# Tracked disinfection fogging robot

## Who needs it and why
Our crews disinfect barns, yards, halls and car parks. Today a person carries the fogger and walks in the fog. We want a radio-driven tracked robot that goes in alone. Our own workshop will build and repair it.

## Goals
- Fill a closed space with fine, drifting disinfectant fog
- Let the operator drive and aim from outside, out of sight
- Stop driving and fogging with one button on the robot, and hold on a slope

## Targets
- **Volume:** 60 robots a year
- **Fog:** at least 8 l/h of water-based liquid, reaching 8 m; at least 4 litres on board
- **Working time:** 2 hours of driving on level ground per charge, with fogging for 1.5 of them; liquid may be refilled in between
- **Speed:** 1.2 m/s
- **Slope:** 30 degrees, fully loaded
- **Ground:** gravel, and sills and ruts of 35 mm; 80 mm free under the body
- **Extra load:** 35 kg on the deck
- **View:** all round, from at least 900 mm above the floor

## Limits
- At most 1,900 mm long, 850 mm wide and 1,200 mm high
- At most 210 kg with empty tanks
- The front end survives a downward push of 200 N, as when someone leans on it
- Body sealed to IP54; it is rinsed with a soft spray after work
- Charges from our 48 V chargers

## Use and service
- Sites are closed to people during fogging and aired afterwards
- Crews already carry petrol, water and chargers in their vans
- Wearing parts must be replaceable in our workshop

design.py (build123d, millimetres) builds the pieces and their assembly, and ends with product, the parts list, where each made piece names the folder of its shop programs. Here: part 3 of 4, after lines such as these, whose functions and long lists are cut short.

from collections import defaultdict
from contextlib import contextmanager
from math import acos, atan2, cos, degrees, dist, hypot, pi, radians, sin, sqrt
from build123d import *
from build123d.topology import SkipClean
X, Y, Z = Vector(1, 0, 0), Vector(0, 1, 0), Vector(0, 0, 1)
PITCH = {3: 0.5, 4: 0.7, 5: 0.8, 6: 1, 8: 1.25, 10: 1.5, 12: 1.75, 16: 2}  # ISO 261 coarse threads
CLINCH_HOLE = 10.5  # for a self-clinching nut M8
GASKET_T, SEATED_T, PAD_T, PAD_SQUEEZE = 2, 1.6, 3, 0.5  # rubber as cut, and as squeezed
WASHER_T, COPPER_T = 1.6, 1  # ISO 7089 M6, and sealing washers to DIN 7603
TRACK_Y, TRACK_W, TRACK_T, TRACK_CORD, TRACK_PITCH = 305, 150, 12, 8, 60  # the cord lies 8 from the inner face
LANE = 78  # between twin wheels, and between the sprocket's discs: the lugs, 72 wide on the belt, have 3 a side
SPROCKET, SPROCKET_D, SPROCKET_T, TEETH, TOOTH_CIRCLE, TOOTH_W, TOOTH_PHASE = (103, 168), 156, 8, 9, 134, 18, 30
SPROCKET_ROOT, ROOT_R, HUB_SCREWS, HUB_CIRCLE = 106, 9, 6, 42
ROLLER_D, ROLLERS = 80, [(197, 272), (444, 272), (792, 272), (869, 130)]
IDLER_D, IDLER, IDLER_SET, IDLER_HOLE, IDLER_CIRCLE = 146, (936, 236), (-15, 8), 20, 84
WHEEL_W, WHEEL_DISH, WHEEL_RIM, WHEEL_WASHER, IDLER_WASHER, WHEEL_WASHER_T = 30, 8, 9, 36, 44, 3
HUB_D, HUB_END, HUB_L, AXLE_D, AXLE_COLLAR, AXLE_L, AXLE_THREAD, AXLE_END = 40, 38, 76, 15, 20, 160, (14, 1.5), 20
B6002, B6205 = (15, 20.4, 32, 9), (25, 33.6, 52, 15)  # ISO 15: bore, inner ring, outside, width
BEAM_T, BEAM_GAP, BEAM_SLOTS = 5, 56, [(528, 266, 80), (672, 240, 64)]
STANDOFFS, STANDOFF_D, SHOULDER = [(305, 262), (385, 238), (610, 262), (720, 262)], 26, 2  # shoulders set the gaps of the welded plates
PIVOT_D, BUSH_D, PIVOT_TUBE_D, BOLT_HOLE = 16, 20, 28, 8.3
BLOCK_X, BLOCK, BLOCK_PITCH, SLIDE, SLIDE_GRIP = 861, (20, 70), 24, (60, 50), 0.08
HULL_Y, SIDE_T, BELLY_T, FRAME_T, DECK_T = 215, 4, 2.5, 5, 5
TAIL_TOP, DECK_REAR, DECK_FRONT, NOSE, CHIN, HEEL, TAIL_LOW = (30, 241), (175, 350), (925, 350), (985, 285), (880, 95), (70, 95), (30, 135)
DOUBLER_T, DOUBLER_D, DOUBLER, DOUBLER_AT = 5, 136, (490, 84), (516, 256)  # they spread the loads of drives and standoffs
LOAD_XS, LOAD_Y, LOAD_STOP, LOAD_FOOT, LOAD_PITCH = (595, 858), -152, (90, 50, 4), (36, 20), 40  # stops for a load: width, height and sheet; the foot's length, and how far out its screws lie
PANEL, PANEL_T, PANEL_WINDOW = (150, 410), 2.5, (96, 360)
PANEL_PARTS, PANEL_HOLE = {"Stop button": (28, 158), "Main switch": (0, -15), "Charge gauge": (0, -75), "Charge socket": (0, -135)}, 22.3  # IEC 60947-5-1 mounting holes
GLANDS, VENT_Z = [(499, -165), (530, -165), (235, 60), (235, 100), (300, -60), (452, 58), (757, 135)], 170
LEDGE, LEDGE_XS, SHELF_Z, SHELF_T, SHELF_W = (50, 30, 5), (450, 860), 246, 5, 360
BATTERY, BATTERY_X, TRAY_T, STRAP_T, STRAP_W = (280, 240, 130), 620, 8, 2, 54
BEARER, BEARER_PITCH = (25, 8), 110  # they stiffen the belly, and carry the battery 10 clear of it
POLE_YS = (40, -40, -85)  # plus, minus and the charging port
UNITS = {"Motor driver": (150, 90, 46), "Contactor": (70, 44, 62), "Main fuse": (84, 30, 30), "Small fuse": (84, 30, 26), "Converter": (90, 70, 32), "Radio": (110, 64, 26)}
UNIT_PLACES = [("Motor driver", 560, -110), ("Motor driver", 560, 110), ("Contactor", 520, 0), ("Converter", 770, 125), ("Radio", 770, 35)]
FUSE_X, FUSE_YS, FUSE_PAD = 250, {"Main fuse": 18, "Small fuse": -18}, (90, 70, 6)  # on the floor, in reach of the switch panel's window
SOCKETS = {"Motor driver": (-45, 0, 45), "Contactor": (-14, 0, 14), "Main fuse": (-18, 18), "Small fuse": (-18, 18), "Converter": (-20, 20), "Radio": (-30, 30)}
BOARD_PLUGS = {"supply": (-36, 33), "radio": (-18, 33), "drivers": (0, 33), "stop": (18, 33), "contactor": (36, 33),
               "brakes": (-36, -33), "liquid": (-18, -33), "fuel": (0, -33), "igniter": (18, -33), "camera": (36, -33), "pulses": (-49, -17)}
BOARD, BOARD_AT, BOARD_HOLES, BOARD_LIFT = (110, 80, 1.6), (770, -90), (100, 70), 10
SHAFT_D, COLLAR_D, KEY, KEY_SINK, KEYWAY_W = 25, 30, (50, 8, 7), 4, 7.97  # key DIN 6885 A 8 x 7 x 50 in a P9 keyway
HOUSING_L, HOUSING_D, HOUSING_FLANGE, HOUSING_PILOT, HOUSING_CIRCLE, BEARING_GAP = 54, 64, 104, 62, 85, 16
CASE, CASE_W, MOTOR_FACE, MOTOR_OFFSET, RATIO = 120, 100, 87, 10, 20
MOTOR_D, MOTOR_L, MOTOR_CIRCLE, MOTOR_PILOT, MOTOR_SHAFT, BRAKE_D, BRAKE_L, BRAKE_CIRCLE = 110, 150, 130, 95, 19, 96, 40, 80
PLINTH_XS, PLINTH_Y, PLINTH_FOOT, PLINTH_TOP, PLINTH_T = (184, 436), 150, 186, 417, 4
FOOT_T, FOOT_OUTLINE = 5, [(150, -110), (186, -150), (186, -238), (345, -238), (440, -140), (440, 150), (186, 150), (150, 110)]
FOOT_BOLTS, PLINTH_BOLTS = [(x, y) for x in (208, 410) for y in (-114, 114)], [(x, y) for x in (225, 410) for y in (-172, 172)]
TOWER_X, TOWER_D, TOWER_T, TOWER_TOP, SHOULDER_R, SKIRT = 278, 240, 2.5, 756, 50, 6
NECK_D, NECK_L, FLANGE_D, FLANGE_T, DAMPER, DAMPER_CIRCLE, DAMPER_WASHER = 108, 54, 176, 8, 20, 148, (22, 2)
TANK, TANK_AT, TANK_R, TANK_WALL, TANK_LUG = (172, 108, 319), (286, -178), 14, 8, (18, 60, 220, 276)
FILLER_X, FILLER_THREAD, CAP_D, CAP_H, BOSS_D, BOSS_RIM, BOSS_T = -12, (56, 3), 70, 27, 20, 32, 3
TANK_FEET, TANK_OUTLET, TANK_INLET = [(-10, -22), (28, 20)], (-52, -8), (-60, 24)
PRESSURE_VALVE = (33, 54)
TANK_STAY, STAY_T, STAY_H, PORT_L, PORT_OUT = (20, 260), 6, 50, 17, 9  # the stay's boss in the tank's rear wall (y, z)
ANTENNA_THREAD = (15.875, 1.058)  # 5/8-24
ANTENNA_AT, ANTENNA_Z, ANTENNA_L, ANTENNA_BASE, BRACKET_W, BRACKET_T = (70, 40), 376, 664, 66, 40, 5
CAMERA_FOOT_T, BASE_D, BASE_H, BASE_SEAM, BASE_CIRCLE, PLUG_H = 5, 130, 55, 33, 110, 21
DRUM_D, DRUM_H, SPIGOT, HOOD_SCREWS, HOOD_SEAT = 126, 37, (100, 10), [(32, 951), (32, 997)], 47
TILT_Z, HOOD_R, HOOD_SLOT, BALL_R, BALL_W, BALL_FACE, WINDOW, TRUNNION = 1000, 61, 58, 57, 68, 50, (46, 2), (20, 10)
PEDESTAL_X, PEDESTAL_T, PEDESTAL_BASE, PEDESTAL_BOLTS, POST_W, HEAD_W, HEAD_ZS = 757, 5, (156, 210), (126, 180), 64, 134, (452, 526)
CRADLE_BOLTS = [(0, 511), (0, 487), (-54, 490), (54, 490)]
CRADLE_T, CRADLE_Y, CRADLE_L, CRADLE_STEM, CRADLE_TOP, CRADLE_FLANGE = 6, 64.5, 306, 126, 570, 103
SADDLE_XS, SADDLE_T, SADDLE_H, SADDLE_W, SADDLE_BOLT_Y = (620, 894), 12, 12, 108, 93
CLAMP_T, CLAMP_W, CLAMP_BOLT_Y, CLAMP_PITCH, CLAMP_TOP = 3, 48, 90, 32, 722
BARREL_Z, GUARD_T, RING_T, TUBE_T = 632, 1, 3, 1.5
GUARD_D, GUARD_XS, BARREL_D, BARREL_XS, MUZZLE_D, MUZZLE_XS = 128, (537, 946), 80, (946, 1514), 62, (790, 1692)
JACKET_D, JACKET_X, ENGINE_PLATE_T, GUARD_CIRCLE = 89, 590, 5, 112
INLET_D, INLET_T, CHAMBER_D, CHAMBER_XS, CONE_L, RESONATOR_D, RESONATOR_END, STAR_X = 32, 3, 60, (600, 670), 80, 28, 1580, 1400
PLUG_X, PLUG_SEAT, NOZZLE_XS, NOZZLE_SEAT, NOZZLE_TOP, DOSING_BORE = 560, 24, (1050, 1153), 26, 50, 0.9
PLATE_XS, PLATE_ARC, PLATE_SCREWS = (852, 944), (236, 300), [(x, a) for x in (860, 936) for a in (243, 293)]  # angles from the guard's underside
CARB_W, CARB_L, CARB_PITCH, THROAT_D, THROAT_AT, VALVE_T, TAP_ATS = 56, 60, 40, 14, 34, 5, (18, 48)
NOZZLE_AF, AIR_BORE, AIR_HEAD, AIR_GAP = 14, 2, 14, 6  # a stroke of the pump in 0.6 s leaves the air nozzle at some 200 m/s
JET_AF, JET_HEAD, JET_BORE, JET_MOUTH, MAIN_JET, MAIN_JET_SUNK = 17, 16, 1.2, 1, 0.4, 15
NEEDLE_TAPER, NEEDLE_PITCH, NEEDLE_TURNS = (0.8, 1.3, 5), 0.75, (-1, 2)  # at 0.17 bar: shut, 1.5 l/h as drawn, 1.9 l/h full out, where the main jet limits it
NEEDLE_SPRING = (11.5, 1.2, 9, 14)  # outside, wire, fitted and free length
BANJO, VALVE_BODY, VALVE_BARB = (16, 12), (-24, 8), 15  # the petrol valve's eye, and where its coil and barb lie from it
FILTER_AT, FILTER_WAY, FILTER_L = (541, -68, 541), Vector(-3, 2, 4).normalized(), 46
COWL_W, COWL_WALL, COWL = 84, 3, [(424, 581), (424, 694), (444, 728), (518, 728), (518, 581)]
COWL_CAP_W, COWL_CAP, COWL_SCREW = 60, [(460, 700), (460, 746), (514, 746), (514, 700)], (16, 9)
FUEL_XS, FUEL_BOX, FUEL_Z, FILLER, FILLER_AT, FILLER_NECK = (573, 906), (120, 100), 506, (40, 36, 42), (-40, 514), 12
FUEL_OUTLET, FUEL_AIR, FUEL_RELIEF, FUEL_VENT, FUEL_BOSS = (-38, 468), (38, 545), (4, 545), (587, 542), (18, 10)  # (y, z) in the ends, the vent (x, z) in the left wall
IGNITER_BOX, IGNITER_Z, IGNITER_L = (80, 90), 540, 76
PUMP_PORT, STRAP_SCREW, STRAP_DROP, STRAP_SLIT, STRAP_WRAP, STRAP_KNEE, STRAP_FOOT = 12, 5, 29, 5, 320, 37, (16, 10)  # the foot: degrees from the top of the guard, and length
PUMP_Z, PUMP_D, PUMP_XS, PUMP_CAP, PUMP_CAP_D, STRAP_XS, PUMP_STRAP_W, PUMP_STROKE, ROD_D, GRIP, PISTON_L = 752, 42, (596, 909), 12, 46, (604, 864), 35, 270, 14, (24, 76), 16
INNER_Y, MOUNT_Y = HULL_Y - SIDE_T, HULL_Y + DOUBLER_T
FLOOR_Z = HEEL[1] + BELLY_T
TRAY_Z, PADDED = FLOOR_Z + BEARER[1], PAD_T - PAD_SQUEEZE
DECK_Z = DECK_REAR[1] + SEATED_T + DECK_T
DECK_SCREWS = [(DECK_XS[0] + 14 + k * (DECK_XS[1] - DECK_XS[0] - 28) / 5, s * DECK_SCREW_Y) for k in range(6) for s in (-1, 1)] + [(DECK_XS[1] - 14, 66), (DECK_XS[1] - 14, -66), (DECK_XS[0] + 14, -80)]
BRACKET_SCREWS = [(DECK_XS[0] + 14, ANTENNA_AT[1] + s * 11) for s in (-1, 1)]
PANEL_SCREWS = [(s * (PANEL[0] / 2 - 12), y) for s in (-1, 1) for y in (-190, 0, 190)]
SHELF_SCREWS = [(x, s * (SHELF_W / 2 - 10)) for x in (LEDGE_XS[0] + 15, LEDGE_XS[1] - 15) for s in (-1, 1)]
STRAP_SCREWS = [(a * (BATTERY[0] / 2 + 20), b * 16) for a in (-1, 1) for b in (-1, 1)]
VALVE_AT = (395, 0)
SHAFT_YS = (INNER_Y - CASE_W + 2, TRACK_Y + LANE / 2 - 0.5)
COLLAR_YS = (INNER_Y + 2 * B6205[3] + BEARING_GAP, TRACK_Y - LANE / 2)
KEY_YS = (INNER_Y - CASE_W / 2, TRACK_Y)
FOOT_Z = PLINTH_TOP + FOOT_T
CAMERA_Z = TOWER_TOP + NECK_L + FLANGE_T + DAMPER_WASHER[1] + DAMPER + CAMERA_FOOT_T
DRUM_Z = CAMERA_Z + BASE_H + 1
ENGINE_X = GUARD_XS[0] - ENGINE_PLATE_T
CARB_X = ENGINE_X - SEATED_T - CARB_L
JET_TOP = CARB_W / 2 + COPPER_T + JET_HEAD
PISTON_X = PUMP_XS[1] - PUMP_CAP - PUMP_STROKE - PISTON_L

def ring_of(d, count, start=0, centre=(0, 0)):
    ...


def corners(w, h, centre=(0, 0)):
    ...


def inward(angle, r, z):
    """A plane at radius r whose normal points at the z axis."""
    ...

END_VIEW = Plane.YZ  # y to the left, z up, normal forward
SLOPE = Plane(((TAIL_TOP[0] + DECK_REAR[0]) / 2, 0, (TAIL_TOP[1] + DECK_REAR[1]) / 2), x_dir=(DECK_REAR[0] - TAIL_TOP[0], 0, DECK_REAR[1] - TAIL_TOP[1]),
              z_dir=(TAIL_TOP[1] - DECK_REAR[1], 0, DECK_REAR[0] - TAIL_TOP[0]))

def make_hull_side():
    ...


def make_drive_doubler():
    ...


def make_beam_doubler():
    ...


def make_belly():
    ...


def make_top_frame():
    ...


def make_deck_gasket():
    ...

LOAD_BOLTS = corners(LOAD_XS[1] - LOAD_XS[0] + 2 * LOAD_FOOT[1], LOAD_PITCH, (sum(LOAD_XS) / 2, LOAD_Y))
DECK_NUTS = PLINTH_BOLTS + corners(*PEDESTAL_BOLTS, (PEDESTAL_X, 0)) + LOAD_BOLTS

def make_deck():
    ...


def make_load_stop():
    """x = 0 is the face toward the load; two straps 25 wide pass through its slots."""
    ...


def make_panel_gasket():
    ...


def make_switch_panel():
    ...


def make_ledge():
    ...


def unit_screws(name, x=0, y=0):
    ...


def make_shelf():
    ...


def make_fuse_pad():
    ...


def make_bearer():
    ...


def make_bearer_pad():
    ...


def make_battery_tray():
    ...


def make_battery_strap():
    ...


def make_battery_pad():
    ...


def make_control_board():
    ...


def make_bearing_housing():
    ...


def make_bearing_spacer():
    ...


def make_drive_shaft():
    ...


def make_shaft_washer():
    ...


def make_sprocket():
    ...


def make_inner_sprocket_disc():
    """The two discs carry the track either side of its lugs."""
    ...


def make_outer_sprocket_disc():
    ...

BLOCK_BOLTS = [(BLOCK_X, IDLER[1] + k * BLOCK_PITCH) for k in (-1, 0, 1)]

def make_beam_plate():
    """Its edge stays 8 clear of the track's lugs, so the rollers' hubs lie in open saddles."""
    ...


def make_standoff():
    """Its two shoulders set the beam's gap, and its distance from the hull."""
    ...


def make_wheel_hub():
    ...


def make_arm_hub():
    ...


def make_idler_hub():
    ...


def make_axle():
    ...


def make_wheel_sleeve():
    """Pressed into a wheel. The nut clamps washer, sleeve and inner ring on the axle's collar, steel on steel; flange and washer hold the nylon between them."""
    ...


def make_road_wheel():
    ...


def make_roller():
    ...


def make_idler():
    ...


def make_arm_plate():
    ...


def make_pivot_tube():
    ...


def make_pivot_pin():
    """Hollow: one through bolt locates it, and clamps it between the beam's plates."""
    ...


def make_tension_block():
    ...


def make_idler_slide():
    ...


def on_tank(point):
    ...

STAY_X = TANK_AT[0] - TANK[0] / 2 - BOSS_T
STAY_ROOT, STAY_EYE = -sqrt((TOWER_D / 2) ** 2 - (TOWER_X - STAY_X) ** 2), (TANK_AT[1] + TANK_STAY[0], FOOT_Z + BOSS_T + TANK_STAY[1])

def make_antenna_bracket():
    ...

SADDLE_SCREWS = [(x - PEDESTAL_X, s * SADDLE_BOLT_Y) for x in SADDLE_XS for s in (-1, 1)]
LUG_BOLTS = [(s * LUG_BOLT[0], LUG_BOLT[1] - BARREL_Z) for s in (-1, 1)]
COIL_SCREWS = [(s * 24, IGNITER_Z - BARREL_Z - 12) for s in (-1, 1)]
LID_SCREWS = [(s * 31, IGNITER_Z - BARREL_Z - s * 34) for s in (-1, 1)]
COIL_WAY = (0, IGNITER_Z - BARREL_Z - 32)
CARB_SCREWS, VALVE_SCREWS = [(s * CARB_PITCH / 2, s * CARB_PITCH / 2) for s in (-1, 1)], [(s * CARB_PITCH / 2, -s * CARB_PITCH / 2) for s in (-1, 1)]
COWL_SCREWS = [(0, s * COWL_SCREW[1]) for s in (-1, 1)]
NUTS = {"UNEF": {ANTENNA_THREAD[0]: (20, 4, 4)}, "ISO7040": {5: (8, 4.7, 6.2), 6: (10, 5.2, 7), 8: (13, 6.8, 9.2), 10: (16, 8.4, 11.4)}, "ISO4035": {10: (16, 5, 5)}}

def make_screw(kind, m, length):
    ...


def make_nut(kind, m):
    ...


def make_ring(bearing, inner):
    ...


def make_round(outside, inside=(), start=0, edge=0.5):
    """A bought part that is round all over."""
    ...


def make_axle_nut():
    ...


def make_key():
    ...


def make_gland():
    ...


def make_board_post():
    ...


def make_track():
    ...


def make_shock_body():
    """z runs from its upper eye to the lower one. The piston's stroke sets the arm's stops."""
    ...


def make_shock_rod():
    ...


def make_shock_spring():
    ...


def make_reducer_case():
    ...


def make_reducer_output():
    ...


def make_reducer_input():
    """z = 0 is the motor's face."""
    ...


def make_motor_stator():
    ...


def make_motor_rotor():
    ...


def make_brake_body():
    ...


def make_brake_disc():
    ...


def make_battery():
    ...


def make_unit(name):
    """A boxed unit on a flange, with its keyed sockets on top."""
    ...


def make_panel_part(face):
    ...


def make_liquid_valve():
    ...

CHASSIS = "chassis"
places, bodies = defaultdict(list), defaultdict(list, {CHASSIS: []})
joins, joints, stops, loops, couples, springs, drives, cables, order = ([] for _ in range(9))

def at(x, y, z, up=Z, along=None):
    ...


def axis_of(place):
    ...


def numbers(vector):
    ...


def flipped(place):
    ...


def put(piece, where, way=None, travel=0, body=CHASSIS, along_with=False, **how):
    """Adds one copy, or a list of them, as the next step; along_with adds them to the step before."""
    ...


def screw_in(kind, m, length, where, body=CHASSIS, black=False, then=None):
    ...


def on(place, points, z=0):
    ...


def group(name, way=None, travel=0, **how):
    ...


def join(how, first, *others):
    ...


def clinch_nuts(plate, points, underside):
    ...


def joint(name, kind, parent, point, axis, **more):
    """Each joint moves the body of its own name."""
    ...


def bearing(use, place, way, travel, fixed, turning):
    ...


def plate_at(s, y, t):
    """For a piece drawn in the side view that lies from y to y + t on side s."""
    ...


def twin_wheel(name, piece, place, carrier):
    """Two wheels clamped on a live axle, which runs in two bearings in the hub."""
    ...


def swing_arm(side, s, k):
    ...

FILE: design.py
def beam(side, s):
    """The welded twin beam with its arms, rollers and idler. Gives the wheels that the track turns."""
    out, centre = s * Y, lambda p: at(p[0], s * TRACK_Y, p[1], -Y)
    with group(f"{side} beam", out, 150):
        inner = put("Beam plate", plate_at(s, TRACK_Y - BEAM_GAP / 2 - BEAM_T, BEAM_T))
        posts = put("Standoff", [at(x, s * MOUNT_Y, z, out) for x, z in STANDOFFS], out, 80)
        hubs = put("Wheel hub", [centre(p) for p in ROLLERS], out, 30)
        outer = put("Beam plate", plate_at(s, TRACK_Y + BEAM_GAP / 2, BEAM_T), out, 30)
        for plate in (inner, outer):  # MIG fillets
            join("weld", plate, *posts, *hubs)
        wheels = [swing_arm(side, s, k) for k in range(3)]
        heel, length = Vector(IDLER[0] - SLIDE[0] / 2, s * TRACK_Y, IDLER[1]), 70
        turns = [360 * end / PITCH[10] for end in IDLER_SET]
        jack = joint(f"{side} tension screw", "screw", CHASSIS, heel, X, pitch=PITCH[10], range=turns, after={f"{side} idler setting": IDLER_SET[1]})  # the range of the slide; the bolt itself backs out further
        with group(f"{side} tensioner", Z, 110):
            put("Tension block", centre((BLOCK_X, IDLER[1])))
            with group(f"{side} tension screw", -X, length):
                bolt = screw_in("ISO4017", 10, length, at(*(heel - X * length), -X), jack)
                screw_in("ISO4035", 10, 0, at(BLOCK_X - BLOCK[0] / 2 - NUTS["ISO4035"][10][1], s * TRACK_Y, IDLER[1], X))
        for t in (-1, 1):
            screw_in("ISO7380", 8, 16, [at(x, s * TRACK_Y + t * (BEAM_GAP / 2 + BEAM_T), z, t * Y) for x, z in BLOCK_BOLTS])
        carrier = joint(f"{side} idler setting", "slide", CHASSIS, centre(IDLER).position, X, range=list(IDLER_SET), after={jack: turns[0]})
        slide = put("Idler slide", centre(IDLER), X, 80, carrier)
        join("press", slide, put("Idler hub", centre(IDLER), out, 90, carrier))
        joints[-1]["holds_by"] = [slide, bolt]  # the track presses the slide on the bolt's tip, so the two move together; each is listed as moving after the other
        wheels.append(twin_wheel(f"{side} idler", "Idler", centre(IDLER), carrier))
        wheels += [twin_wheel(f"{side} roller {k + 1}", "Roller", centre(p), CHASSIS) for k, p in enumerate(ROLLERS)]
    screw_in("ISO4017", 12, 30, [at(x, s * INNER_Y, z, -out) for x, z in STANDOFFS], then=Z * 160)
    return wheels


def drive(side, s):
    """Motor, brake and reducer in the hull; shaft, bearings and sprocket outside."""
    out, name = s * Y, f"{side} sprocket"
    fixed = lambda y: at(SPROCKET[0], s * y, SPROCKET[1], out)
    turning = lambda y: at(SPROCKET[0], s * y, SPROCKET[1], out, X.rotate(Axis.Y, -TOOTH_PHASE))
    key_at = lambda y: turning(y) * END_VIEW.offset(SHAFT_D / 2 - KEY_SINK).location * Rot(0, 0, 90)
    face = at(SPROCKET[0] + MOTOR_FACE, s * (INNER_Y - CASE_W / 2 - MOTOR_OFFSET), SPROCKET[1], X)
    joint(name, "hinge", CHASSIS, fixed(TRACK_Y).position, Y)
    spin = joint(f"{side} rotor", "hinge", CHASSIS, face.position, X)
    with group(f"{side} shaft unit", out, 130):
        housing = put("Bearing housing", fixed(INNER_Y))
        _, inner = bearing("Shaft", fixed(COLLAR_YS[0] - B6205[3]), out, 30, CHASSIS, name)
        seal = put("Shaft seal", fixed(COLLAR_YS[0] + 1), out, 15)
        shaft = put("Drive shaft", turning(0), out, 170, name)
        put("Bearing spacer", fixed(INNER_Y + B6205[3]), -out, 140, name)
        _, inner2 = bearing("Shaft", fixed(INNER_Y), -out, 125, CHASSIS, name)
        join("press", housing, seal)
        join("press", shaft, inner, inner2)
        keys = [key_at(y) for y in KEY_YS]
        join("press", shaft, *put("Key", keys, axis_of(keys[0]), 12, name))
    with group(f"{side} gearmotor", path=[numbers(-out * 104), numbers(X * 175 + Z * BEARER[1]), numbers(Z * 262)]):
        put("Reducer case", fixed(INNER_Y - CASE_W / 2))
        output = put("Reducer output", turning(INNER_Y - CASE_W / 2), body=name, along_with=True)
        pinion = put("Reducer input", face, body=spin, along_with=True)
        stator = put("Motor stator", face, X, 50)
        rotor = put("Motor rotor", face, body=spin, along_with=True)
        screw_in("ISO4762", 8, 20, on(face, ring_of(MOTOR_CIRCLE, 4, 45), 10))
        put("Brake body", face * Pos(0, 0, MOTOR_L), X, 40)
        put("Brake disc", face * Pos(0, 0, MOTOR_L + 6.1), body=spin, along_with=True)
        screw_in("ISO4762", 5, 50, on(face, ring_of(BRAKE_CIRCLE, 3, 30), MOTOR_L + BRAKE_L))
    screw_in("ISO4762", 8, 35, on(fixed(MOUNT_Y + 10), ring_of(HOUSING_CIRCLE, 4, 45)))
    put("Shaft washer", flipped(fixed(SHAFT_YS[0] - 4)), -out, 10, name)
    screw_in("ISO7380", 8, 25, flipped(fixed(SHAFT_YS[0] - 8)), name)
    rim = TRACK_Y + LANE / 2 + SPROCKET_T
    with group(name, out, 90):
        wheel = put("Sprocket", turning(COLLAR_YS[1]), body=name)
        put("Inner sprocket disc", turning(COLLAR_YS[1] - SPROCKET_T), -out, 20, name)
        screw_in("ISO7380", 8, 16, on(flipped(turning(COLLAR_YS[1] - SPROCKET_T)), ring_of(TOOTH_CIRCLE, TEETH)), name)
        put("Outer sprocket disc", turning(rim - SPROCKET_T), out, 20, name)
        screw_in("ISO7380", 8, 16, on(turning(rim), ring_of(TOOTH_CIRCLE, TEETH)), name)
        screw_in("ISO4762", 6, 20, on(turning(rim), ring_of(HUB_CIRCLE, HUB_SCREWS, 30)), name)
    screw_in("ISO7380", 8, 25, fixed(rim), name, black=True)
    couples.append({"follows": spin, "drive": name, "ratio": s * RATIO, "between": [pinion, output], "unit": True})
    drives.append({"joint": name, "by": [stator, rotor], "rated": 58, "peak": 145, "speed": 900, "brake": True})
    return name, wheel


def chassis():
    right = put("Hull side", plate_at(-1, INNER_Y, SIDE_T))
    belly, bearer_xs = put("Belly", Location(), Y, 30), [BATTERY_X + k * BEARER_PITCH for k in (-1, 0, 1)]
    bearers = put("Bearer", [at(x, 0, FLOOR_Z + BEARER[1] / 2) for x in bearer_xs], Y, 30)
    frame = put("Top frame", Location(), Z, 160)
    left = put("Hull side", plate_at(1, INNER_Y, SIDE_T), Y, 30)
    join("weld", frame, belly)  # TIG, tight all round
    for side, s in ((right, -1), (left, 1)):
        join("weld", side, belly, frame, *bearers, put("Ledge", at(sum(LEDGE_XS) / 2, s * INNER_Y, SHELF_Z, -Z, s * X), path=[numbers(-s * Y * 60), numbers(Z * 160)]))
        join("weld", side, put("Drive doubler", at(SPROCKET[0], s * HULL_Y, SPROCKET[1], s * Y), s * Y, 20), put("Beam doubler", plate_at(s, HULL_Y, DOUBLER_T), s * Y, 20))
    bay = at(BATTERY_X, 0, TRAY_Z)
    join("weld", belly, *bearers, put("Fuse pad", at(FUSE_X, 0, FLOOR_Z), Z, 280))
    join("weld", put("Battery tray", bay, Z, 280), *bearers)
    put("Breather", at(TAIL_LOW[0], 0, VENT_Z, -X), -X, 15)
    sides = (("right", -1), ("left", 1))
    wheels = {side: beam(side, s) for side, s in sides}
    for side, s in sides:
        sprocket, toothed = drive(side, s)
        track = put("Track", at(0, s * TRACK_Y, 0, -Y), in_place="wound")  # an endless band, worked on from the side with the idler drawn back and the outer wheels off; it runs with the sprocket
        couples.extend({"follows": name, "drive": sprocket, "between": [wheel, toothed], "belt": track} for name, wheel in wheels[side])
    pad = at(FUSE_X, 0, FLOOR_Z + FUSE_PAD[2])
    for name, y in FUSE_YS.items():
        put(name, pad * Pos(0, y), Z, 280)
        screw_in("ISO4762", 4, 8, on(pad, unit_screws(name, 0, y), 3))
    for bearer, x in zip(bearers, bearer_xs):
        join("glue", bearer, put("Bearer pad", at(x, 0, TRAY_Z), Z, 280))
    put("Battery", bay * Pos(0, 0, PADDED), Z, 280)
    with group("battery strap", Z, 280):
        join("glue", put("Battery strap", bay), put("Battery pad", bay * Pos(0, 0, PADDED + BATTERY[2] - PAD_SQUEEZE), -Z, 20))
    screw_in("ISO4762", 6, 12, on(bay, STRAP_SCREWS, TRAY_T + STRAP_T))
    with group("electrics", Z, 130):
        shelf = at(0, 0, SHELF_Z + SHELF_T)
        put("Shelf", at(0, 0, SHELF_Z))
        for unit, x, y in UNIT_PLACES:
            put(unit, shelf * Pos(x, y), Z, 20)
        screw_in("ISO4762", 4, 8, on(shelf, [p for unit in UNIT_PLACES for p in unit_screws(*unit)], 3))
        put("Board post", on(shelf, corners(*BOARD_HOLES, BOARD_AT)), Z, 15)
        put("Control board", shelf * Pos(*BOARD_AT, BOARD_LIFT), Z, 20)
        screw_in("ISO7380", 3, 6, on(shelf, corners(*BOARD_HOLES, BOARD_AT), BOARD_LIFT + BOARD[2]))
    screw_in("ISO4762", 5, 10, on(shelf, SHELF_SCREWS))
    put("Panel gasket", SLOPE.location, SLOPE.z_dir, 20)
    panel = SLOPE.offset(SEATED_T + PANEL_T).location
    with group("switch panel", SLOPE.z_dir, 60):
        put("Switch panel", SLOPE.offset(SEATED_T).location)
        for part, point in PANEL_PARTS.items():
            put(part, panel * Pos(*point), SLOPE.z_dir, 50)
        put("Panel nut", [flipped(place) for place in on(panel, PANEL_PARTS.values(), -PANEL_T)], -SLOPE.z_dir, 50)
    screw_in("ISO7380", 5, 10, on(panel, PANEL_SCREWS))
    deck = at(0, 0, DECK_Z)
    put("Deck gasket", at(0, 0, DECK_REAR[1]), Z, 20)
    with group("deck", Z, 30):
        clinch_nuts(put("Deck", at(0, 0, DECK_Z - DECK_T)), DECK_NUTS, DECK_Z - DECK_T)
    screw_in("ISO7380", 5, 12, on(deck, DECK_SCREWS))
    put("Load stop", [at(x, LOAD_Y, DECK_Z, Z, way) for x, way in zip(LOAD_XS, (-X, X))], Z, 20)
    screw_in("ISO7380", 8, 16, on(deck, LOAD_BOLTS, LOAD_STOP[2]))
    put("Gland", on(deck, GLANDS), Z, 15)
    put("Liquid valve", deck * Pos(*VALVE_AT), Z, 20)
    screw_in("ISO4762", 4, 8, on(deck, [(VALVE_AT[0] + s * 22, VALVE_AT[1]) for s in (-1, 1)], 3))
    with group("antenna", Z, 30):
        put("Antenna bracket", Location())
        put("Antenna base", at(*ANTENNA_AT, ANTENNA_Z), Z, 20)
        put("Antenna", at(*ANTENNA_AT, ANTENNA_Z), along_with=True)
        put("Antenna nut", at(*ANTENNA_AT, ANTENNA_Z - BRACKET_T, -Z), -Z, 15)
    screw_in("ISO7380", 5, 20, on(deck, BRACKET_SCREWS, BRACKET_T), black=True)


def tower():
    with group("plinth", Z, 70):
        clinch_nuts(put("Plinth", Location()), FOOT_BOLTS, PLINTH_TOP - PLINTH_T)
    screw_in("ISO4762", 8, 20, on(at(0, 0, DECK_Z + PLINTH_T), PLINTH_BOLTS), black=True)
    with group("tower", Z, 60):
        parts = [put("Tower foot", at(0, 0, PLINTH_TOP)), put("Tower shell", at(TOWER_X, 0, FOOT_Z), Z, 20), put("Tower dome", at(TOWER_X, 0, TOWER_TOP, -Z), Z, 20),
                 put("Tower neck", at(TOWER_X, 0, TOWER_TOP), Z, 20), put("Tower flange", at(TOWER_X, 0, TOWER_TOP + NECK_L), Z, 20)]
        for a, b in zip(parts, parts[1:]):  # TIG; the dome's butt seam is ground flush
            join("weld", a, b)
        join("weld", parts[1], put("Tank stay", at(STAY_X - STAY_T, 0, 0, X), -Y, 30))
        floor = at(*TANK_AT, FOOT_Z + BOSS_T)
        roof = floor * Pos(0, 0, TANK[2])
        with group("tank", Z, 60):
            tank = put("Tank", floor)
            join("weld", tank, *put("Tank foot", on(floor, TANK_FEET, -BOSS_T), -Z, 35), put("Tank foot", at(STAY_X, *STAY_EYE, X), -X, 35),  # spin welds
                 put("Tank port", floor * Pos(*TANK_OUTLET), -Z, 20), put("Tank port", flipped(roof * Pos(*TANK_INLET)), Z, 20), put("Tank neck", roof * Pos(FILLER_X, 0), Z, 15))
            put("Pressure valve", roof * Pos(*TANK_INLET, PORT_OUT) * Rot(0, 0, 180), Z, 25)
            put("Cap seal", roof * Pos(FILLER_X, 0, 26), Z, 10)
            put("Tank cap", roof * Pos(FILLER_X, 0, 3 + SEATED_T), Z, 30)
        screw_in("ISO7380", 8, 25, [flipped(place) for place in on(floor, TANK_FEET, -BOSS_T - FOOT_T)], black=True)
        screw_in("ISO7380", 8, 25, at(STAY_X - STAY_T, *STAY_EYE, -X), black=True)
        put("Drain cock", flipped(floor * Pos(*TANK_OUTLET, -PORT_OUT)), -Z, 25)
    screw_in("ISO4762", 8, 20, on(at(0, 0, FOOT_Z), FOOT_BOLTS), black=True)


def camera():
    base, centre = at(TOWER_X, 0, CAMERA_Z), at(TOWER_X, 0, TILT_Z)
    pan = joint("camera pan", "hinge", CHASSIS, (TOWER_X, 0, DRUM_Z), Z)
    tilt = joint("camera tilt", "hinge", pan, centre.position, -Y, range=[-30, 90])
    dampers, socket = ring_of(DAMPER_CIRCLE, 4, 45), at(TOWER_X - BASE_D / 2, 0, CAMERA_Z + PLUG_H, -X)
    put("Damper washer", on(base, dampers, -CAMERA_FOOT_T - DAMPER - DAMPER_WASHER[1]), Z, 15)
    put("Damper", on(base, dampers, -CAMERA_FOOT_T - DAMPER), Z, 15)
    with group("camera", Z, 30):
        housing = put("Camera base", base)
        put("Camera socket", socket, along_with=True)
        drum = put("Pan drum", at(TOWER_X, 0, DRUM_Z), body=pan, along_with=True)
        hood = put("Camera hood", centre, body=pan, along_with=True)
        ball = put("Camera ball", centre, body=tilt, along_with=True)
        put("Window", at(TOWER_X + BALL_FACE - WINDOW[1], 0, TILT_Z, X), body=tilt, along_with=True)
        for s in (-1, 1):
            screw_in("ISO4762", 3, 8, [at(TOWER_X + x, s * HOOD_SEAT, z, s * Y) for x, z in HOOD_SCREWS], pan)
        put("Camera foot", base * Pos(0, 0, -CAMERA_FOOT_T), -Z, 20)
        screw_in("ISO7380", 5, 12, [flipped(place) for place in on(base, ring_of(BASE_CIRCLE, 4), -CAMERA_FOOT_T)])
        put("Camera plug", socket * Pos(0, 0, 24), -X, 20)
    screw_in("ISO4762", 6, 12, on(base, dampers))
    drives.append({"joint": pan, "by": [housing, drum], "rated": 0.5, "peak": 0.7, "speed": 30})
    drives.append({"joint": tilt, "by": [hood, ball], "rated": 0.3, "peak": 0.4, "speed": 40})


def along_barrel(x, z=BARREL_Z):
    return at(x, 0, z, X)

def fogger():
    middle = at(PEDESTAL_X, 0, 0)
    with group("pedestal", Z, 30):
        base = put("Pedestal base", middle * Pos(0, 0, DECK_Z))
        web = put("Pedestal web", along_barrel(PEDESTAL_X - PEDESTAL_T / 2, DECK_Z + PEDESTAL_T), Z, 20)
        join("weld", base, web)  # MIG fillets
        for s in (-1, 1):
            join("weld", put("Pedestal post", middle * plate_at(s, CRADLE_Y + CRADLE_T, PEDESTAL_T), s * Y, 50), base, web)
    screw_in("ISO4762", 8, 20, on(middle, corners(*PEDESTAL_BOLTS), DECK_Z + PEDESTAL_T), black=True)
    put("Cradle", middle, Z, 90)
    for s in (-1, 1):
        seats = [at(PEDESTAL_X + x, s * (CRADLE_Y + CRADLE_T + PEDESTAL_T), z, s * Y) for x, z in CRADLE_BOLTS]
        put("Washer M6", seats, s * Y, 10)
        screw_in("ISO4017", 6, 12, [seat * Pos(0, 0, WASHER_T) for seat in seats])  # their tips stay inside the cradle's wall
    with group("fogger", Z, 130):
        muzzle = put("Muzzle tube", along_barrel(MUZZLE_XS[0]))  # all seams of the fogger are TIG
        front = put("Bulkhead", along_barrel(GUARD_XS[1] - RING_T), -X, 170)
        rear = put("Bulkhead", along_barrel(MUZZLE_XS[0]), -X, 20)
        join("weld", rear, put("Chamber jacket", along_barrel(JACKET_X), -X, 20))
        ring = put("Barrel ring", along_barrel(BARREL_XS[1] - RING_T), X, 200)
        join("weld", muzzle, front, rear, ring)
        join("weld", put("Barrel guard", along_barrel(BARREL_XS[0]), X, 760), front, ring)
        guard_ = put("Chamber guard", along_barrel(GUARD_XS[0]), -X, 420)
        join("weld", guard_, front, put("Guard ring", along_barrel(GUARD_XS[0]), -X, 20))
        flanks = [along_barrel(x) * Rot(0, 90 + 90 * s, 0) for x, s in zip(SADDLE_XS, (-1, 1))]  # the middle of each saddle, facing the other
        straps = put("Pump strap", [along_barrel(x, PUMP_Z) for x in STRAP_XS], Z, 40)
        join("weld", guard_, *straps, *put("Guard lug", [flank * Pos(0, 0, -SADDLE_T / 2 - RING_T) for flank in flanks], -Z, 30))
        put("Saddle", [flank * Pos(0, 0, -SADDLE_T / 2) for flank in flanks], -Z, 30)
        with group("petrol tank", -Z, 40):  # welded, tested for leaks and painted by itself
            tank = put("Petrol tank", along_barrel(FUEL_XS[0], FUEL_Z))
            ends = put("Rear tank end", along_barrel(FUEL_XS[0] - RING_T, FUEL_Z), -X, 20), put("Front tank end", along_barrel(FUEL_XS[1], FUEL_Z), X, 20)
            outlet, vent = at(FUEL_XS[0] - RING_T, *FUEL_OUTLET, -X, -Y), at(FUEL_VENT[0], FUEL_BOX[0] / 2, FUEL_VENT[1], Y, -Z)
            air, relief, filler = (at(FUEL_XS[1] + RING_T, *port, X, way) for port, way in ((FUEL_AIR, Y), (FUEL_RELIEF, -Z), (FILLER_AT, Y)))
            join("weld", tank, *ends, put("Petrol boss", vent, Y, 10), *put("Tank lug", [flank * Pos(0, 0, SADDLE_T / 2) for flank in flanks], Z, 30))
            join("weld", ends[0], put("Petrol boss", outlet, -X, 10))
            join("weld", ends[1], *put("Petrol boss", [air, relief], X, 10), put("Filler block", filler, X, 10))
        for flank in flanks:
            screw_in("ISO4762", 6, 30, [flipped(place) for place in on(flank, LUG_BOLTS, -SADDLE_T / 2 - RING_T)], black=True)
            for place in on(flank, LUG_BOLTS, SADDLE_T / 2 + RING_T):
                screw_in("ISO7040", 6, 0, [place], black=True, then=Y * place.position.Y)
        with group("pump barrel", -X, PUMP_XS[1] - STRAP_XS[0] + 10):
            barrel = put("Pump barrel", along_barrel(PUMP_XS[0], PUMP_Z))
            pump_end = along_barrel(PUMP_XS[0] - PUMP_CAP, PUMP_Z)
            join("weld", barrel, put("Pump end", pump_end, -X, 20))
        legs = lambda s: [at(x + PUMP_STRAP_W / 2, s * (STRAP_SLIT / 2 + TUBE_T), PUMP_Z - STRAP_DROP, s * Y) for x in STRAP_XS]
        screw_in("ISO4762", STRAP_SCREW, 16, legs(-1))
        screw_in("ISO7040", STRAP_SCREW, 0, legs(1))
        join("clamp", barrel, *straps)
        plate = along_barrel(ENGINE_X)
        with group("engine", -X, RESONATOR_END - ENGINE_X + 20):
            parts = [put("Engine plate", plate), put("Inlet tube", plate, X, 20), put("Chamber head", along_barrel(CHAMBER_XS[0]), X, 20), put("Chamber", along_barrel(CHAMBER_XS[0]), X, 20),
                     put("Chamber cone", along_barrel(CHAMBER_XS[1]), X, 20), put("Resonator", along_barrel(CHAMBER_XS[1] + CONE_L), X, 20), put("Resonator star", along_barrel(STAR_X), X, 200)]
            for a, b in zip(parts, parts[1:]):
                join("weld", a, b)
            join("weld", parts[1], put("Plug boss", at(PLUG_X, 0, BARREL_Z), Z, 60))
            join("weld", parts[5], *put("Nozzle boss", [at(x, 0, BARREL_Z) for x in NOZZLE_XS], Z, 20))
        back = lambda points, z=0: [flipped(place) for place in on(plate, points, z)]
        screw_in("ISO4762", 5, 10, back(ring_of(GUARD_CIRCLE, 4, 45)))
        put("Copper washer 8", [at(x, 0, BARREL_Z + NOZZLE_SEAT) for x in NOZZLE_XS], Z, 30)
        put("Dosing nozzle", [at(x, 0, BARREL_Z) for x in NOZZLE_XS], Z, 40)
        put("Liquid tap", at(NOZZLE_XS[0], 0, BARREL_Z + NOZZLE_TOP, Z, Y), Z, 15)
        put("Blanking cap", at(NOZZLE_XS[1], 0, BARREL_Z + NOZZLE_TOP), Z, 15)
        join("press", put("Spark plug", at(PLUG_X, 0, BARREL_Z + PLUG_SEAT), Z, 120), put("Plug cap", at(PLUG_X, 0, BARREL_Z + PLUG_SEAT + 52), Z, 70))
        put("Grommet", plate * Pos(*COIL_WAY), -X, 15)
        put("Igniter", back([(0, COIL_SCREWS[0][1])])[0] * Rot(0, 0, 180), -X, 20)
        screw_in("ISO4762", 4, 8, back(COIL_SCREWS, -2))
        with group("igniter cover", -X, 60):
            lid, inside = put("Igniter lid", along_barrel(ENGINE_X - IGNITER_L)), ENGINE_X - IGNITER_L + STRAP_T
            join("weld", lid, *put("Igniter sleeve", on(along_barrel(inside), LID_SCREWS), X, 10), put("Igniter box", along_barrel(inside, IGNITER_Z), X, 90))
        screw_in("ISO4762", 4, 80, back(LID_SCREWS, -IGNITER_L))
        put("Carburettor gasket", along_barrel(ENGINE_X - GASKET_T), -X, 20)
        put("Carburettor body", along_barrel(CARB_X), -X, 20)
        screw_in("ISO4762", 6, 60, back(CARB_SCREWS, CARB_X + 7 - ENGINE_X))
        with group("air valve", -X, THROAT_AT - AIR_GAP + 2):
            put("Air nozzle", along_barrel(CARB_X))
            put("Valve plate", along_barrel(CARB_X - VALVE_T), X, 40)
            put("Diaphragm", along_barrel(CARB_X), X, 35)
            put("Diaphragm support", along_barrel(CARB_X + 0.5), X, 35)
            put("Elbow", at(CARB_X - VALVE_T - AIR_HEAD, 0, BARREL_Z, -X, -Z), -X, 10)
        screw_in("ISO4017", 6, 16, back(VALVE_SCREWS, CARB_X - VALVE_T - ENGINE_X))
        jet = at(CARB_X + THROAT_AT, 0, BARREL_Z, -Y)
        put("Copper washer 10", jet * Pos(0, 0, CARB_W / 2), -Y, 10)
        seat = put("Fuel jet", jet, -Y, 40)
        put("Main jet", jet * Pos(0, 0, JET_TOP - MAIN_JET_SUNK), -Y, 25)
        knob = flipped(jet) * Pos(0, 0, CARB_W / 2)
        needle = joint("fuel needle", "screw", CHASSIS, knob.position, Y, pitch=NEEDLE_PITCH, range=[360 * turns for turns in NEEDLE_TURNS])  # its setting range; it screws right out for cleaning
        coil, point = put("Needle spring", knob, Y, 15), put("Fuel needle", flipped(jet), Y, 45, needle)
        joints[-1]["holds_by"] = [coil, point]
        stops.append({"joint": needle, "at": 360 * NEEDLE_TURNS[0], "between": [point, seat]})
        springs.append({"copy": coil, "from": [CHASSIS, numbers(knob.position)], "to": [needle, numbers(knob.position + Y * NEEDLE_SPRING[2])]})
        for piece, z in (("Copper washer 8", 0), ("Fuel valve", COPPER_T), ("Copper washer 8", COPPER_T + BANJO[1]), ("Banjo screw", 2 * COPPER_T + BANJO[1])):
            put(piece, jet * Pos(0, 0, JET_TOP + z), -Y, 25)
        for piece, z in zip(("Pulse sensor", "Check elbow"), TAP_ATS):
            put(piece, at(CARB_X + z, 0, BARREL_Z + CARB_W / 2, Z, Y), Z, 15)
        put("Carburettor cowl", along_barrel(COWL[0][0]), Z, 120)
        screw_in("ISO7380", 4, 20, [at(CARB_X + COWL_SCREW[0], COWL_W / 2, BARREL_Z + z, Y) for _, z in COWL_SCREWS])
        for piece, port in (("Check elbow", outlet), ("Inward check elbow", air), ("Relief valve", relief), ("Vent valve", vent)):
            put(piece, port * Pos(0, 0, FUEL_BOSS[1]), axis_of(port), 10)
        mouth = at(*(filler.position + X * FILLER[0] / 2 + Z * FILLER[2] / 2))
        with group("filler cap", path=[numbers(Z * (FILLER_NECK - 1)), numbers(-Y * 60)]):
            put("Filler cap", mouth * Pos(0, 0, SEATED_T))
            put("Filler seal", mouth, -Z, 20)
        put("Pump inlet valve", flipped(pump_end), -X, 10)
        put("Pump outlet valve", at(PUMP_XS[0] - PUMP_CAP / 2, PUMP_CAP_D / 2, PUMP_Z, Y), Y, 10)
        pump = joint("starting pump", "slide", CHASSIS, (PUMP_XS[1], 0, PUMP_Z), X, range=[0, PUMP_STROKE])
        with group("plunger", X, PUMP_XS[1] - PISTON_X + 20):
            put("Pump rod", along_barrel(PISTON_X + PISTON_L, PUMP_Z), body=pump)
            piston = put("Pump piston", along_barrel(PISTON_X, PUMP_Z), -X, 10, pump)
            screw_in("ISO4762", 5, 25, flipped(along_barrel(PISTON_X, PUMP_Z)), pump)
            joints[-1]["holds_by"] = [put("Piston ring", along_barrel(PISTON_X + PISTON_L / 2, PUMP_Z), -X, 20, pump), barrel]
            guide = put("Pump guide", along_barrel(PUMP_XS[1] - PUMP_CAP, PUMP_Z), X, 60)
            grip = put("Pump grip", along_barrel(PUMP_XS[1] + PUMP_CAP, PUMP_Z), X, 30, pump)
            screw_in("ISO4762", 5, 25, along_barrel(PUMP_XS[1] + PUMP_CAP + 36, PUMP_Z), pump)
        stops.extend([{"joint": pump, "at": 0, "between": [grip, guide]}, {"joint": pump, "at": PUMP_STROKE, "between": [piston, guide]}])
        screw_in("ISO7380", 4, 8, at(PUMP_XS[1] - PUMP_CAP / 2, PUMP_D / 2, PUMP_Z, Y))
        put("Name plate", along_barrel(PLATE_XS[0]), -Y, 20)
        for x, angle in PLATE_SCREWS:
            screw_in("TAPPING", 2.9, 6.5, flipped(along_barrel(0) * inward(angle - 90, GUARD_D / 2 + GUARD_T, x).location))
    screw_in("ISO4762", 6, 16, [flipped(place) for place in on(middle, SADDLE_SCREWS, CRADLE_TOP - CRADLE_T)], black=True)
    for s in (-1, 1):
        put("Clamp half", middle * Rot(0, 0, 90 - 90 * s), s * Y, 110)
    ear = CLAMP_TOP - 9
    screw_in("ISO4762", 6, 16, at(PEDESTAL_X, -CLAMP_T, ear, -Y), black=True)
    screw_in("ISO7040", 6, 0, at(PEDESTAL_X, CLAMP_T, ear, Y), black=True)
    screw_in("ISO4017", 6, 35, on(middle, corners(CLAMP_PITCH, 2 * CLAMP_BOLT_Y), CRADLE_TOP + CLAMP_T))
    put("Petrol filter", at(*FILTER_AT, FILTER_WAY, FILTER_WAY.cross(Y)), -Y, 60)


def lead(d, finish, leaves, *points, arrives):
    """A cable or hose through points (x, y, z), or (x, y, z, body) off the chassis; a point may be followed by its direction as a Vector."""
    spots, ways = [], {0: leaves}
    for point in points:
        if isinstance(point, Vector):
            ways[len(spots) - 1] = point
        else:
            spots.append((point[3] if len(point) > 3 else CHASSIS, Vector(*point[:3])))
    ways[len(spots) - 1] = arrives
    way = lambda k: ways[k] if k in ways else (spots[k + 1][1] - spots[k][1]).normalized() + (spots[k][1] - spots[k - 1][1]).normalized()
    cables.append({"d": d, "finish": finish, "through": [[body, numbers(spot), numbers(way(k).normalized())] for k, (body, spot) in enumerate(spots)]})


def socket(unit, k):
    name, x, y = UNIT_PLACES[unit]
    return (x + SOCKETS[name][k], y, SHELF_Z + SHELF_T + UNITS[name][2])


def plug(name):
    return (BOARD_AT[0] + BOARD_PLUGS[name][0], BOARD_AT[1] + BOARD_PLUGS[name][1], SHELF_Z + SHELF_T + BOARD_LIFT + BOARD[2])


def behind_panel(part, across=0):
    return tuple(SLOPE.from_local_coords((PANEL_PARTS[part][0] + across, PANEL_PARTS[part][1], SEATED_T + PANEL_T - 43)))


def jumper(d, finish, a, b, top=335):
    """From one upright socket to another, in an arch under the deck."""
    lead(d, finish, Z, a, ((a[0] + b[0]) / 2, (a[1] + b[1]) / 2, top), b, arrives=-Z)


def wiring():
    red, black, grey, hose = "red plastic", "black rubber", "#cfc4c8 plastic", "#b9c8ee plastic"
    contactor, converter, radio = 2, 3, 4
    plus, minus, charging = [(BATTERY_X - BATTERY[0] / 2 - 8, y, TRAY_Z + PADDED + BATTERY[2] - 50) for y in POLE_YS]
    into_panel = SLOPE.z_dir
    fuse = lambda name, k: (FUSE_X + SOCKETS[name][k], FUSE_YS[name], FLOOR_Z + FUSE_PAD[2] + UNITS[name][2])
    lead(10, red, -X, plus, (400, 35, 190), (305, 20, 182), fuse("Main fuse", 1), arrives=-Z)
    lead(10, red, Z, fuse("Main fuse", 0), (205, 2, 195), (165, -12, 218), behind_panel("Main switch", -5), arrives=into_panel)
    lead(10, red, -into_panel, behind_panel("Main switch", 5), (190, -8, 238), X, (300, 0, 275), (470, 0, 340), X, socket(contactor, 0), arrives=-Z)
    lead(6, red, -into_panel, behind_panel("Main switch"), (168, -26, 225), (218, -22, 180), fuse("Small fuse", 0), arrives=-Z)
    for k, s in enumerate((-1, 1)):
        y = s * (INNER_Y - CASE_W / 2 - MOTOR_OFFSET)
        motor_x, power = SPROCKET[0] + MOTOR_FACE + MOTOR_L, socket(k, 1)
        jumper(7, red, socket(contactor, 2), power, 342)
        lead(7, black, -X, minus, (415, -40 + 10 * k, 230), Z, (415, s * 50, 285), Z, (470, s * 70, 335), (530, s * 95, 335), power, arrives=-Z)
        lead(10, black, Z, socket(k, 0), (475, s * 115, 335), -X, (345, y, 300), -X, (motor_x - 45, y, SPROCKET[1] + MOTOR_D / 2 + 14), arrives=-Z)
        jumper(4, grey, plug("drivers"), socket(k, 2), 330)
        lead(4, black, Z, plug("brakes"), (680, s * 70, 325), -X, (470, s * 160, 315), -X, (420, y, 250), -Z, (motor_x + BRAKE_L, y, SPROCKET[1] + 25), arrives=-X)
    lead(4, red, Z, fuse("Small fuse", 1), (325, -10, 225), (425, 20, 308), (560, 40, 340), (700, 125, 330), socket(converter, 0), arrives=-Z)
    lead(4, black, -X, minus, (435, -20, 215), Z, (435, 20, 290), Z, (500, 50, 325), (700, 120, 322), socket(converter, 0), arrives=-Z)
    jumper(5, red, socket(converter, 1), plug("supply"))
    jumper(4, grey, socket(radio, 1), plug("radio"), 320)
    jumper(4, grey, socket(contactor, 1), plug("contactor"), 336)
    lead(5, grey, Z, plug("stop"), (720, -20, 338), -X, (430, 70, 328), (290, 130, 280), (205, 152, 258), -X, behind_panel("Stop button"), arrives=into_panel)
    lead(4, grey, -into_panel, behind_panel("Charge gauge"), (185, -70, 240), X, (300, -50, 280), (470, -28, 332), X, (630, 20, 330), X + Y / 2, (705, 112, 326), socket(converter, 0), arrives=-Z)
    lead(6, black, -into_panel, behind_panel("Charge socket"), (175, -125, 246), X, (300, -80, 245), (415, -80, 185), charging, arrives=X)
    through = lambda k: ((*GLANDS[k], DECK_Z - 10), Z, (*GLANDS[k], DECK_Z + 27), Z)
    lead(5, black, Z, plug("liquid"), (700, -60, 326), -X, (345, -60, 312), -X, *through(4), (325, -42, 402), X, (350, -10, 396), (VALVE_AT[0] - 14, 0, DECK_Z + 36), arrives=X)
    valve = Vector(CARB_X + THROAT_AT, -JET_TOP - COPPER_T - VALVE_BODY[1], BARREL_Z + VALVE_BODY[0])
    vent = Vector(FUEL_VENT[0], FUEL_BOX[0] / 2 + FUEL_BOSS[1], FUEL_VENT[1])
    lead(5, black, Z, plug("fuel"), (700, -172, 310), -X, (540, -165, 310), -X, *through(0), (515, -125, 470), (512, -104, 575), tuple(valve + X * 6 - Y * 14), arrives=Y)
    lead(5, black, Z, plug("fuel"), (762, -80, 322), Y, (757, 100, 322), Y, *through(6), (750, 118, 470), (715, 112, 515), (630, 138, 538), -X, tuple(vent + Y * 45), arrives=-Y)
    lead(4, grey, Z, plug("pulses"), (680, -85, 306), (610, -20, 312), (490, 52, 318), -X, *through(5), (462, 56, 470), (480, 92, 600), Z, (512, 84, 690), (525, 48, 706), -Y, (508, 16, 710),
         (CARB_X + TAP_ATS[0], 0, BARREL_Z + CARB_W / 2 + 29), arrives=-Z)
    coil = (ENGINE_X - 20, 0, BARREL_Z + COIL_SCREWS[0][1] - 8)
    way_z = BARREL_Z + COIL_WAY[1]
    lead(5, black, Z, plug("igniter"), (700, -162, 320), -X, (570, -165, 318), -X, *through(1), (545, -90, 420), (552, -8, 436), (554, -2, 485), (ENGINE_X + 9, -2, way_z), -X, (ENGINE_X - 4, -2, way_z), -X, coil, arrives=Z)
    lead(5, black, -Z, coil, (ENGINE_X - 4, 3, way_z), X, (ENGINE_X + 8, 3, way_z), X, (556, 30, 525), (558, 72, 590), (560, 76, 680), (PLUG_X, 40, 728), (PLUG_X, 8, 730), arrives=-Y)
    lead(5, black, Z, socket(radio, 0), (690, 60, 326), -X, (275, 100, 312), -X, *through(3), (205, 95, 403), -X, (140, 95, 392), (95, 80, 345), (80, 55, 338), (*ANTENNA_AT, ANTENNA_Z - 16), arrives=Z)
    plug_x, plug_z = TOWER_X - BASE_D / 2 - 80, CAMERA_Z + PLUG_H
    lead(7, grey, Z, plug("camera"), (760, -40, 340), (640, 45, 338), -X, (275, 60, 312), -X, *through(2), (210, 50, 404), -X, (165, 35, 404), -X, (136, 20, 440), Z, (146, 0, 700), Z,
         (140, 0, 775), (104, 0, 838), Z, (plug_x, 0, plug_z), arrives=X)

    # Hoses, of FKM and clipped on their barbs; the clips aren't drawn
    # Liquid: from the tank through its valve to the dosing nozzle. Pulses from the carburettor, through a check valve, hold the tank at 0.2 bar.
    outlet, inlet, carb_top = on_tank(TANK_OUTLET), on_tank(TANK_INLET), BARREL_Z + CARB_W / 2 + 14
    valve_barb = (inlet[0] - PRESSURE_VALVE[0] / 2 - 13.5, inlet[1], FOOT_Z + BOSS_T + TANK[2] + PORT_OUT + PRESSURE_VALVE[1] / 2 + 4)
    lead(8, grey, X, (outlet[0] + 21.5, outlet[1], FOOT_Z + BOSS_T - PORT_OUT - 14), (420, -182, 396), X, (468, -125, 385), Y, (425, -70, 374), (VALVE_AT[0], -32, DECK_Z + 12), arrives=Y)
    lead(8, hose, Y, (VALVE_AT[0], 32, DECK_Z + 12), (430, 75, 376), (490, 92, 420), (555, 92, 560), (620, 78, 612), X, (930, 76, 615), X, (1015, 66, 660), (NOZZLE_XS[0], 20, BARREL_Z + NOZZLE_TOP + 14), arrives=-Y)
    lead(8, hose, Y, (CARB_X + TAP_ATS[1], 20, carb_top), (CARB_X + TAP_ATS[1], 46, carb_top), Y, (520, 78, 640), -Z, (490, 70, 500), (425, 105, 450), (300, 142, 440), -X, (170, 85, 450), (150, 10, 490),
         (158, -65, 580), (172, -110, 700), Z, (168, -146, 765), Z, valve_barb, arrives=X)
    # Petrol: the pump blows through the air nozzle and, by a check valve, onto the petrol; once lit, the engine's pulses come back along the same hoses and keep the pressure up.
    tee = lambda s: (PUMP_XS[0] - PUMP_CAP / 2 + s * 20, PUMP_CAP_D / 2 + 14, PUMP_Z)
    elbow_x, front_x, blue = CARB_X - VALVE_T - AIR_HEAD - 14, FUEL_XS[1] + RING_T + FUEL_BOSS[1] + 14, "#2848c8 plastic"
    lead(7, grey, -X, tee(-1), (525, 58, 738), (466, 62, 690), (442, 64, 610), -Z, (elbow_x, 32, 574), -Y, (elbow_x, 0, BARREL_Z - 20), arrives=Z)
    lead(7, grey, X, tee(1), (700, 40, 746), X, (870, 44, 742), X, (915, 76, 690), (930, 90, 620), -Z, (933, 86, 568), (front_x, FUEL_AIR[0] + 20, FUEL_AIR[1]), arrives=-Y)
    filter_end = lambda s: tuple(Vector(FILTER_AT) + FILTER_WAY * s * FILTER_L / 2)
    lead(7, blue, -Y, (FUEL_XS[0] - RING_T - FUEL_BOSS[1] - 14, FUEL_OUTLET[0] - 20, FUEL_OUTLET[1]), (562, -90, 486), filter_end(-1), arrives=FILTER_WAY)
    lead(7, blue, FILTER_WAY, filter_end(1), tuple(valve + X * VALVE_BARB - Z * 24), arrives=Z)
    # Vent and relief valve blow off over the hull's left edge, away from the engine
    lead(7, black, -Z, tuple(vent + Y * 14 - Z * 21.5), (625, 86, 478), X, (700, 88, 470), (736, 104, 410), (736, 160, 372), Y, (736, HULL_Y + 4, 368), arrives=Y)
    lead(7, black, -Z, (front_x, FUEL_RELIEF[0], FUEL_RELIEF[1] - 21.5), (front_x, 40, 486), Y, (890, 84, 474), -X, (815, 88, 468), (778, 104, 410), (778, 160, 372), Y, (778, HULL_Y + 4, 368), arrives=Y)


def copies(piece, shape):
    return [place * shape for place in places[piece]]


if __name__ == "__main__":
    chassis()
    tower()
    camera()
    fogger()
    wiring()
    assembly = Compound(children=[
        *copies("Hull side", make_hull_side()),  # Hull side
        *copies("Belly", make_belly()),  # Belly
        *copies("Bearer", make_bearer()),  # Bearer
        *copies("Top frame", make_top_frame()),  # Top frame
        *copies("Ledge", make_ledge()),  # Ledge
        *copies("Drive doubler", make_drive_doubler()),  # Drive doubler
        *copies("Beam doubler", make_beam_doubler()),  # Beam doubler
        *copies("Fuse pad", make_fuse_pad()),  # Fuse pad
        *copies("Battery tray", make_battery_tray()),  # Battery tray
        *copies("Breather", make_round([(12, 8), (17, 6)], start=-8)),  # Breather
        *copies("Beam plate", make_beam_plate()),  # Beam plate
        *copies("Standoff", make_standoff()),  # Standoff
        *copies("Wheel hub", make_wheel_hub()),  # Wheel hub
        *copies("Arm plate", make_arm_plate()),  # Arm plate
        *copies("Pivot tube", make_pivot_tube()),  # Pivot tube
        *copies("Arm hub", make_arm_hub()),  # Arm hub
        *copies("Pivot bush", make_round([(BUSH_D + 0.05, 14), (24, 2)], [(PIVOT_D, 16)], -14, 0.3)),  # Pivot bush
        *copies("Pivot pin", make_pivot_pin()),  # Pivot pin
        *copies("Shock body", make_shock_body()),  # Shock body
        *copies("Shock rod", make_shock_rod()),  # Shock rod
        *copies("Shock spring", make_shock_spring()),  # Shock spring
        *copies("Bolt M8x65", make_screw("ISO4017", 8, 65)),  # Bolt M8x65
        *copies("Lock nut M8", make_nut("ISO7040", 8)),  # Lock nut M8
        *copies("Wheel bearing outer ring", make_ring(B6002, False)),  # Wheel bearing outer ring
        *copies("Wheel bearing inner ring", make_ring(B6002, True)),  # Wheel bearing inner ring
        *copies("Axle", make_axle()),  # Axle
        *copies("Road wheel", make_road_wheel()),  # Road wheel
        *copies("Wheel sleeve", make_wheel_sleeve()),  # Wheel sleeve
        *copies("Wheel washer", make_round([(WHEEL_WASHER, WHEEL_WASHER_T)], [(AXLE_D, 1)], edge=0.3)),  # Wheel washer
        *copies("Axle nut", make_axle_nut()),  # Axle nut
        *copies("Black cap screw M8x80", make_screw("ISO4762", 8, 80)),  # Black cap screw M8x80
        *copies("Bolt M8x80", make_screw("ISO4017", 8, 80)),  # Bolt M8x80
        *copies("Cap screw M8x80", make_screw("ISO4762", 8, 80)),  # Cap screw M8x80
        *copies("Tension block", make_tension_block()),  # Tension block
        *copies("Bolt M10x70", make_screw("ISO4017", 10, 70)),  # Bolt M10x70
        *copies("Thin nut M10", make_nut("ISO4035", 10)),  # Thin nut M10
        *copies("Button screw M8x16", make_screw("ISO7380", 8, 16)),  # Button screw M8x16
        *copies("Idler slide", make_idler_slide()),  # Idler slide
        *copies("Idler hub", make_idler_hub()),  # Idler hub
        *copies("Idler", make_idler()),  # Idler
        *copies("Idler washer", make_round([(IDLER_WASHER, WHEEL_WASHER_T)], [(AXLE_D, 1)], edge=0.3)),  # Idler washer
        *copies("Roller", make_roller()),  # Roller
        *copies("Bolt M12x30", make_screw("ISO4017", 12, 30)),  # Bolt M12x30
        *copies("Bearing housing", make_bearing_housing()),  # Bearing housing
        *copies("Shaft bearing outer ring", make_ring(B6205, False)),  # Shaft bearing outer ring
        *copies("Shaft bearing inner ring", make_ring(B6205, True)),  # Shaft bearing inner ring
        *copies("Shaft seal", make_round([(B6205[2] + 0.1, 7)], [(COLLAR_D, 2), (44, 5)])),  # Shaft seal
        *copies("Drive shaft", make_drive_shaft()),  # Drive shaft
        *copies("Bearing spacer", make_bearing_spacer()),  # Bearing spacer
        *copies("Key", make_key()),  # Key
        *copies("Reducer case", make_reducer_case()),  # Reducer case
        *copies("Reducer output", make_reducer_output()),  # Reducer output
        *copies("Reducer input", make_reducer_input()),  # Reducer input
        *copies("Motor stator", make_motor_stator()),  # Motor stator
        *copies("Motor rotor", make_motor_rotor()),  # Motor rotor
        *copies("Cap screw M8x20", make_screw("ISO4762", 8, 20)),  # Cap screw M8x20
        *copies("Brake body", make_brake_body()),  # Brake body
        *copies("Brake disc", make_brake_disc()),  # Brake disc
        *copies("Cap screw M5x50", make_screw("ISO4762", 5, 50)),  # Cap screw M5x50
        *copies("Cap screw M8x35", make_screw("ISO4762", 8, 35)),  # Cap screw M8x35
        *copies("Shaft washer", make_shaft_washer()),  # Shaft washer
        *copies("Button screw M8x25", make_screw("ISO7380", 8, 25)),  # Button screw M8x25
        *copies("Sprocket", make_sprocket()),  # Sprocket
        *copies("Inner sprocket disc", make_inner_sprocket_disc()),  # Inner sprocket disc
        *copies("Outer sprocket disc", make_outer_sprocket_disc()),  # Outer sprocket disc
        *copies("Cap screw M6x20", make_screw("ISO4762", 6, 20)),  # Cap screw M6x20
        *copies("Black button screw M8x25", make_screw("ISO7380", 8, 25)),  # Black button screw M8x25
        *copies("Track", make_track()),  # Track
        *copies("Main fuse", make_unit("Main fuse")),  # Main fuse
        *copies("Cap screw M4x8", make_screw("ISO4762", 4, 8)),  # Cap screw M4x8
        *copies("Small fuse", make_unit("Small fuse")),  # Small fuse
        *copies("Bearer pad", make_bearer_pad()),  # Bearer pad
        *copies("Battery", make_battery()),  # Battery
        *copies("Battery strap", make_battery_strap()),  # Battery strap
        *copies("Battery pad", make_battery_pad()),  # Battery pad
        *copies("Cap screw M6x12", make_screw("ISO4762", 6, 12)),  # Cap screw M6x12
        *copies("Shelf", make_shelf()),  # Shelf
        *copies("Motor driver", make_unit("Motor driver")),  # Motor driver
        *copies("Contactor", make_unit("Contactor")),  # Contactor
        *copies("Converter", make_unit("Converter")),  # Converter
        *copies("Radio", make_unit("Radio")),  # Radio
        *copies("Board post", make_board_post()),  # Board post
        *copies("Control board", make_control_board()),  # Control board
        *copies("Button screw M3x6", make_screw("ISO7380", 3, 6)),  # Button screw M3x6
        *copies("Cap screw M5x10", make_screw("ISO4762", 5, 10)),  # Cap screw M5x10
        *copies("Panel gasket", make_panel_gasket()),  # Panel gasket
        *copies("Switch panel", make_switch_panel()),  # Switch panel
        *copies("Stop button", make_panel_part([(30, 8), (18, 8), (40, 8), ((40, 28), 4)])),  # Stop button
        *copies("Main switch", make_panel_part([(40, 6), (24, 14)])),  # Main switch
        *copies("Charge gauge", make_panel_part([(44, 8)])),  # Charge gauge
        *copies("Charge socket", make_panel_part([(32, 4), (28, 10)])),  # Charge socket
        *copies("Panel nut", make_round([(30, 6)], [(22, 6)])),  # Panel nut
        *copies("Button screw M5x10", make_screw("ISO7380", 5, 10)),  # Button screw M5x10
        *copies("Deck gasket", make_deck_gasket()),  # Deck gasket
        *copies("Deck", make_deck()),  # Deck
        *copies("Load stop", make_load_stop()),  # Load stop
        *copies("Clinch nut", make_round([(CLINCH_HOLE + 0.06, 2), (12.7, 17)], [(8, 17), (0, 2)], -2, 0.3)),  # Clinch nut
        *copies("Button screw M5x12", make_screw("ISO7380", 5, 12)),  # Button screw M5x12
        *copies("Gland", make_gland()),  # Gland
        *copies("Liquid valve", make_liquid_valve()),  # Liquid valve
        *copies("Antenna bracket", make_antenna_bracket()),  # Antenna bracket
        *copies("Antenna base", make_round([(ANTENNA_THREAD[0], 16), (24, 12), (18, ANTENNA_BASE - 12)], start=-16)),  # Antenna base
        *copies("Antenna", make_round([(10, 40), (5, 100), (10, 40), (4, 180), (10, 40), (3, ANTENNA_L - ANTENNA_BASE - 406), (6, 6)], start=ANTENNA_BASE)),  # Antenna
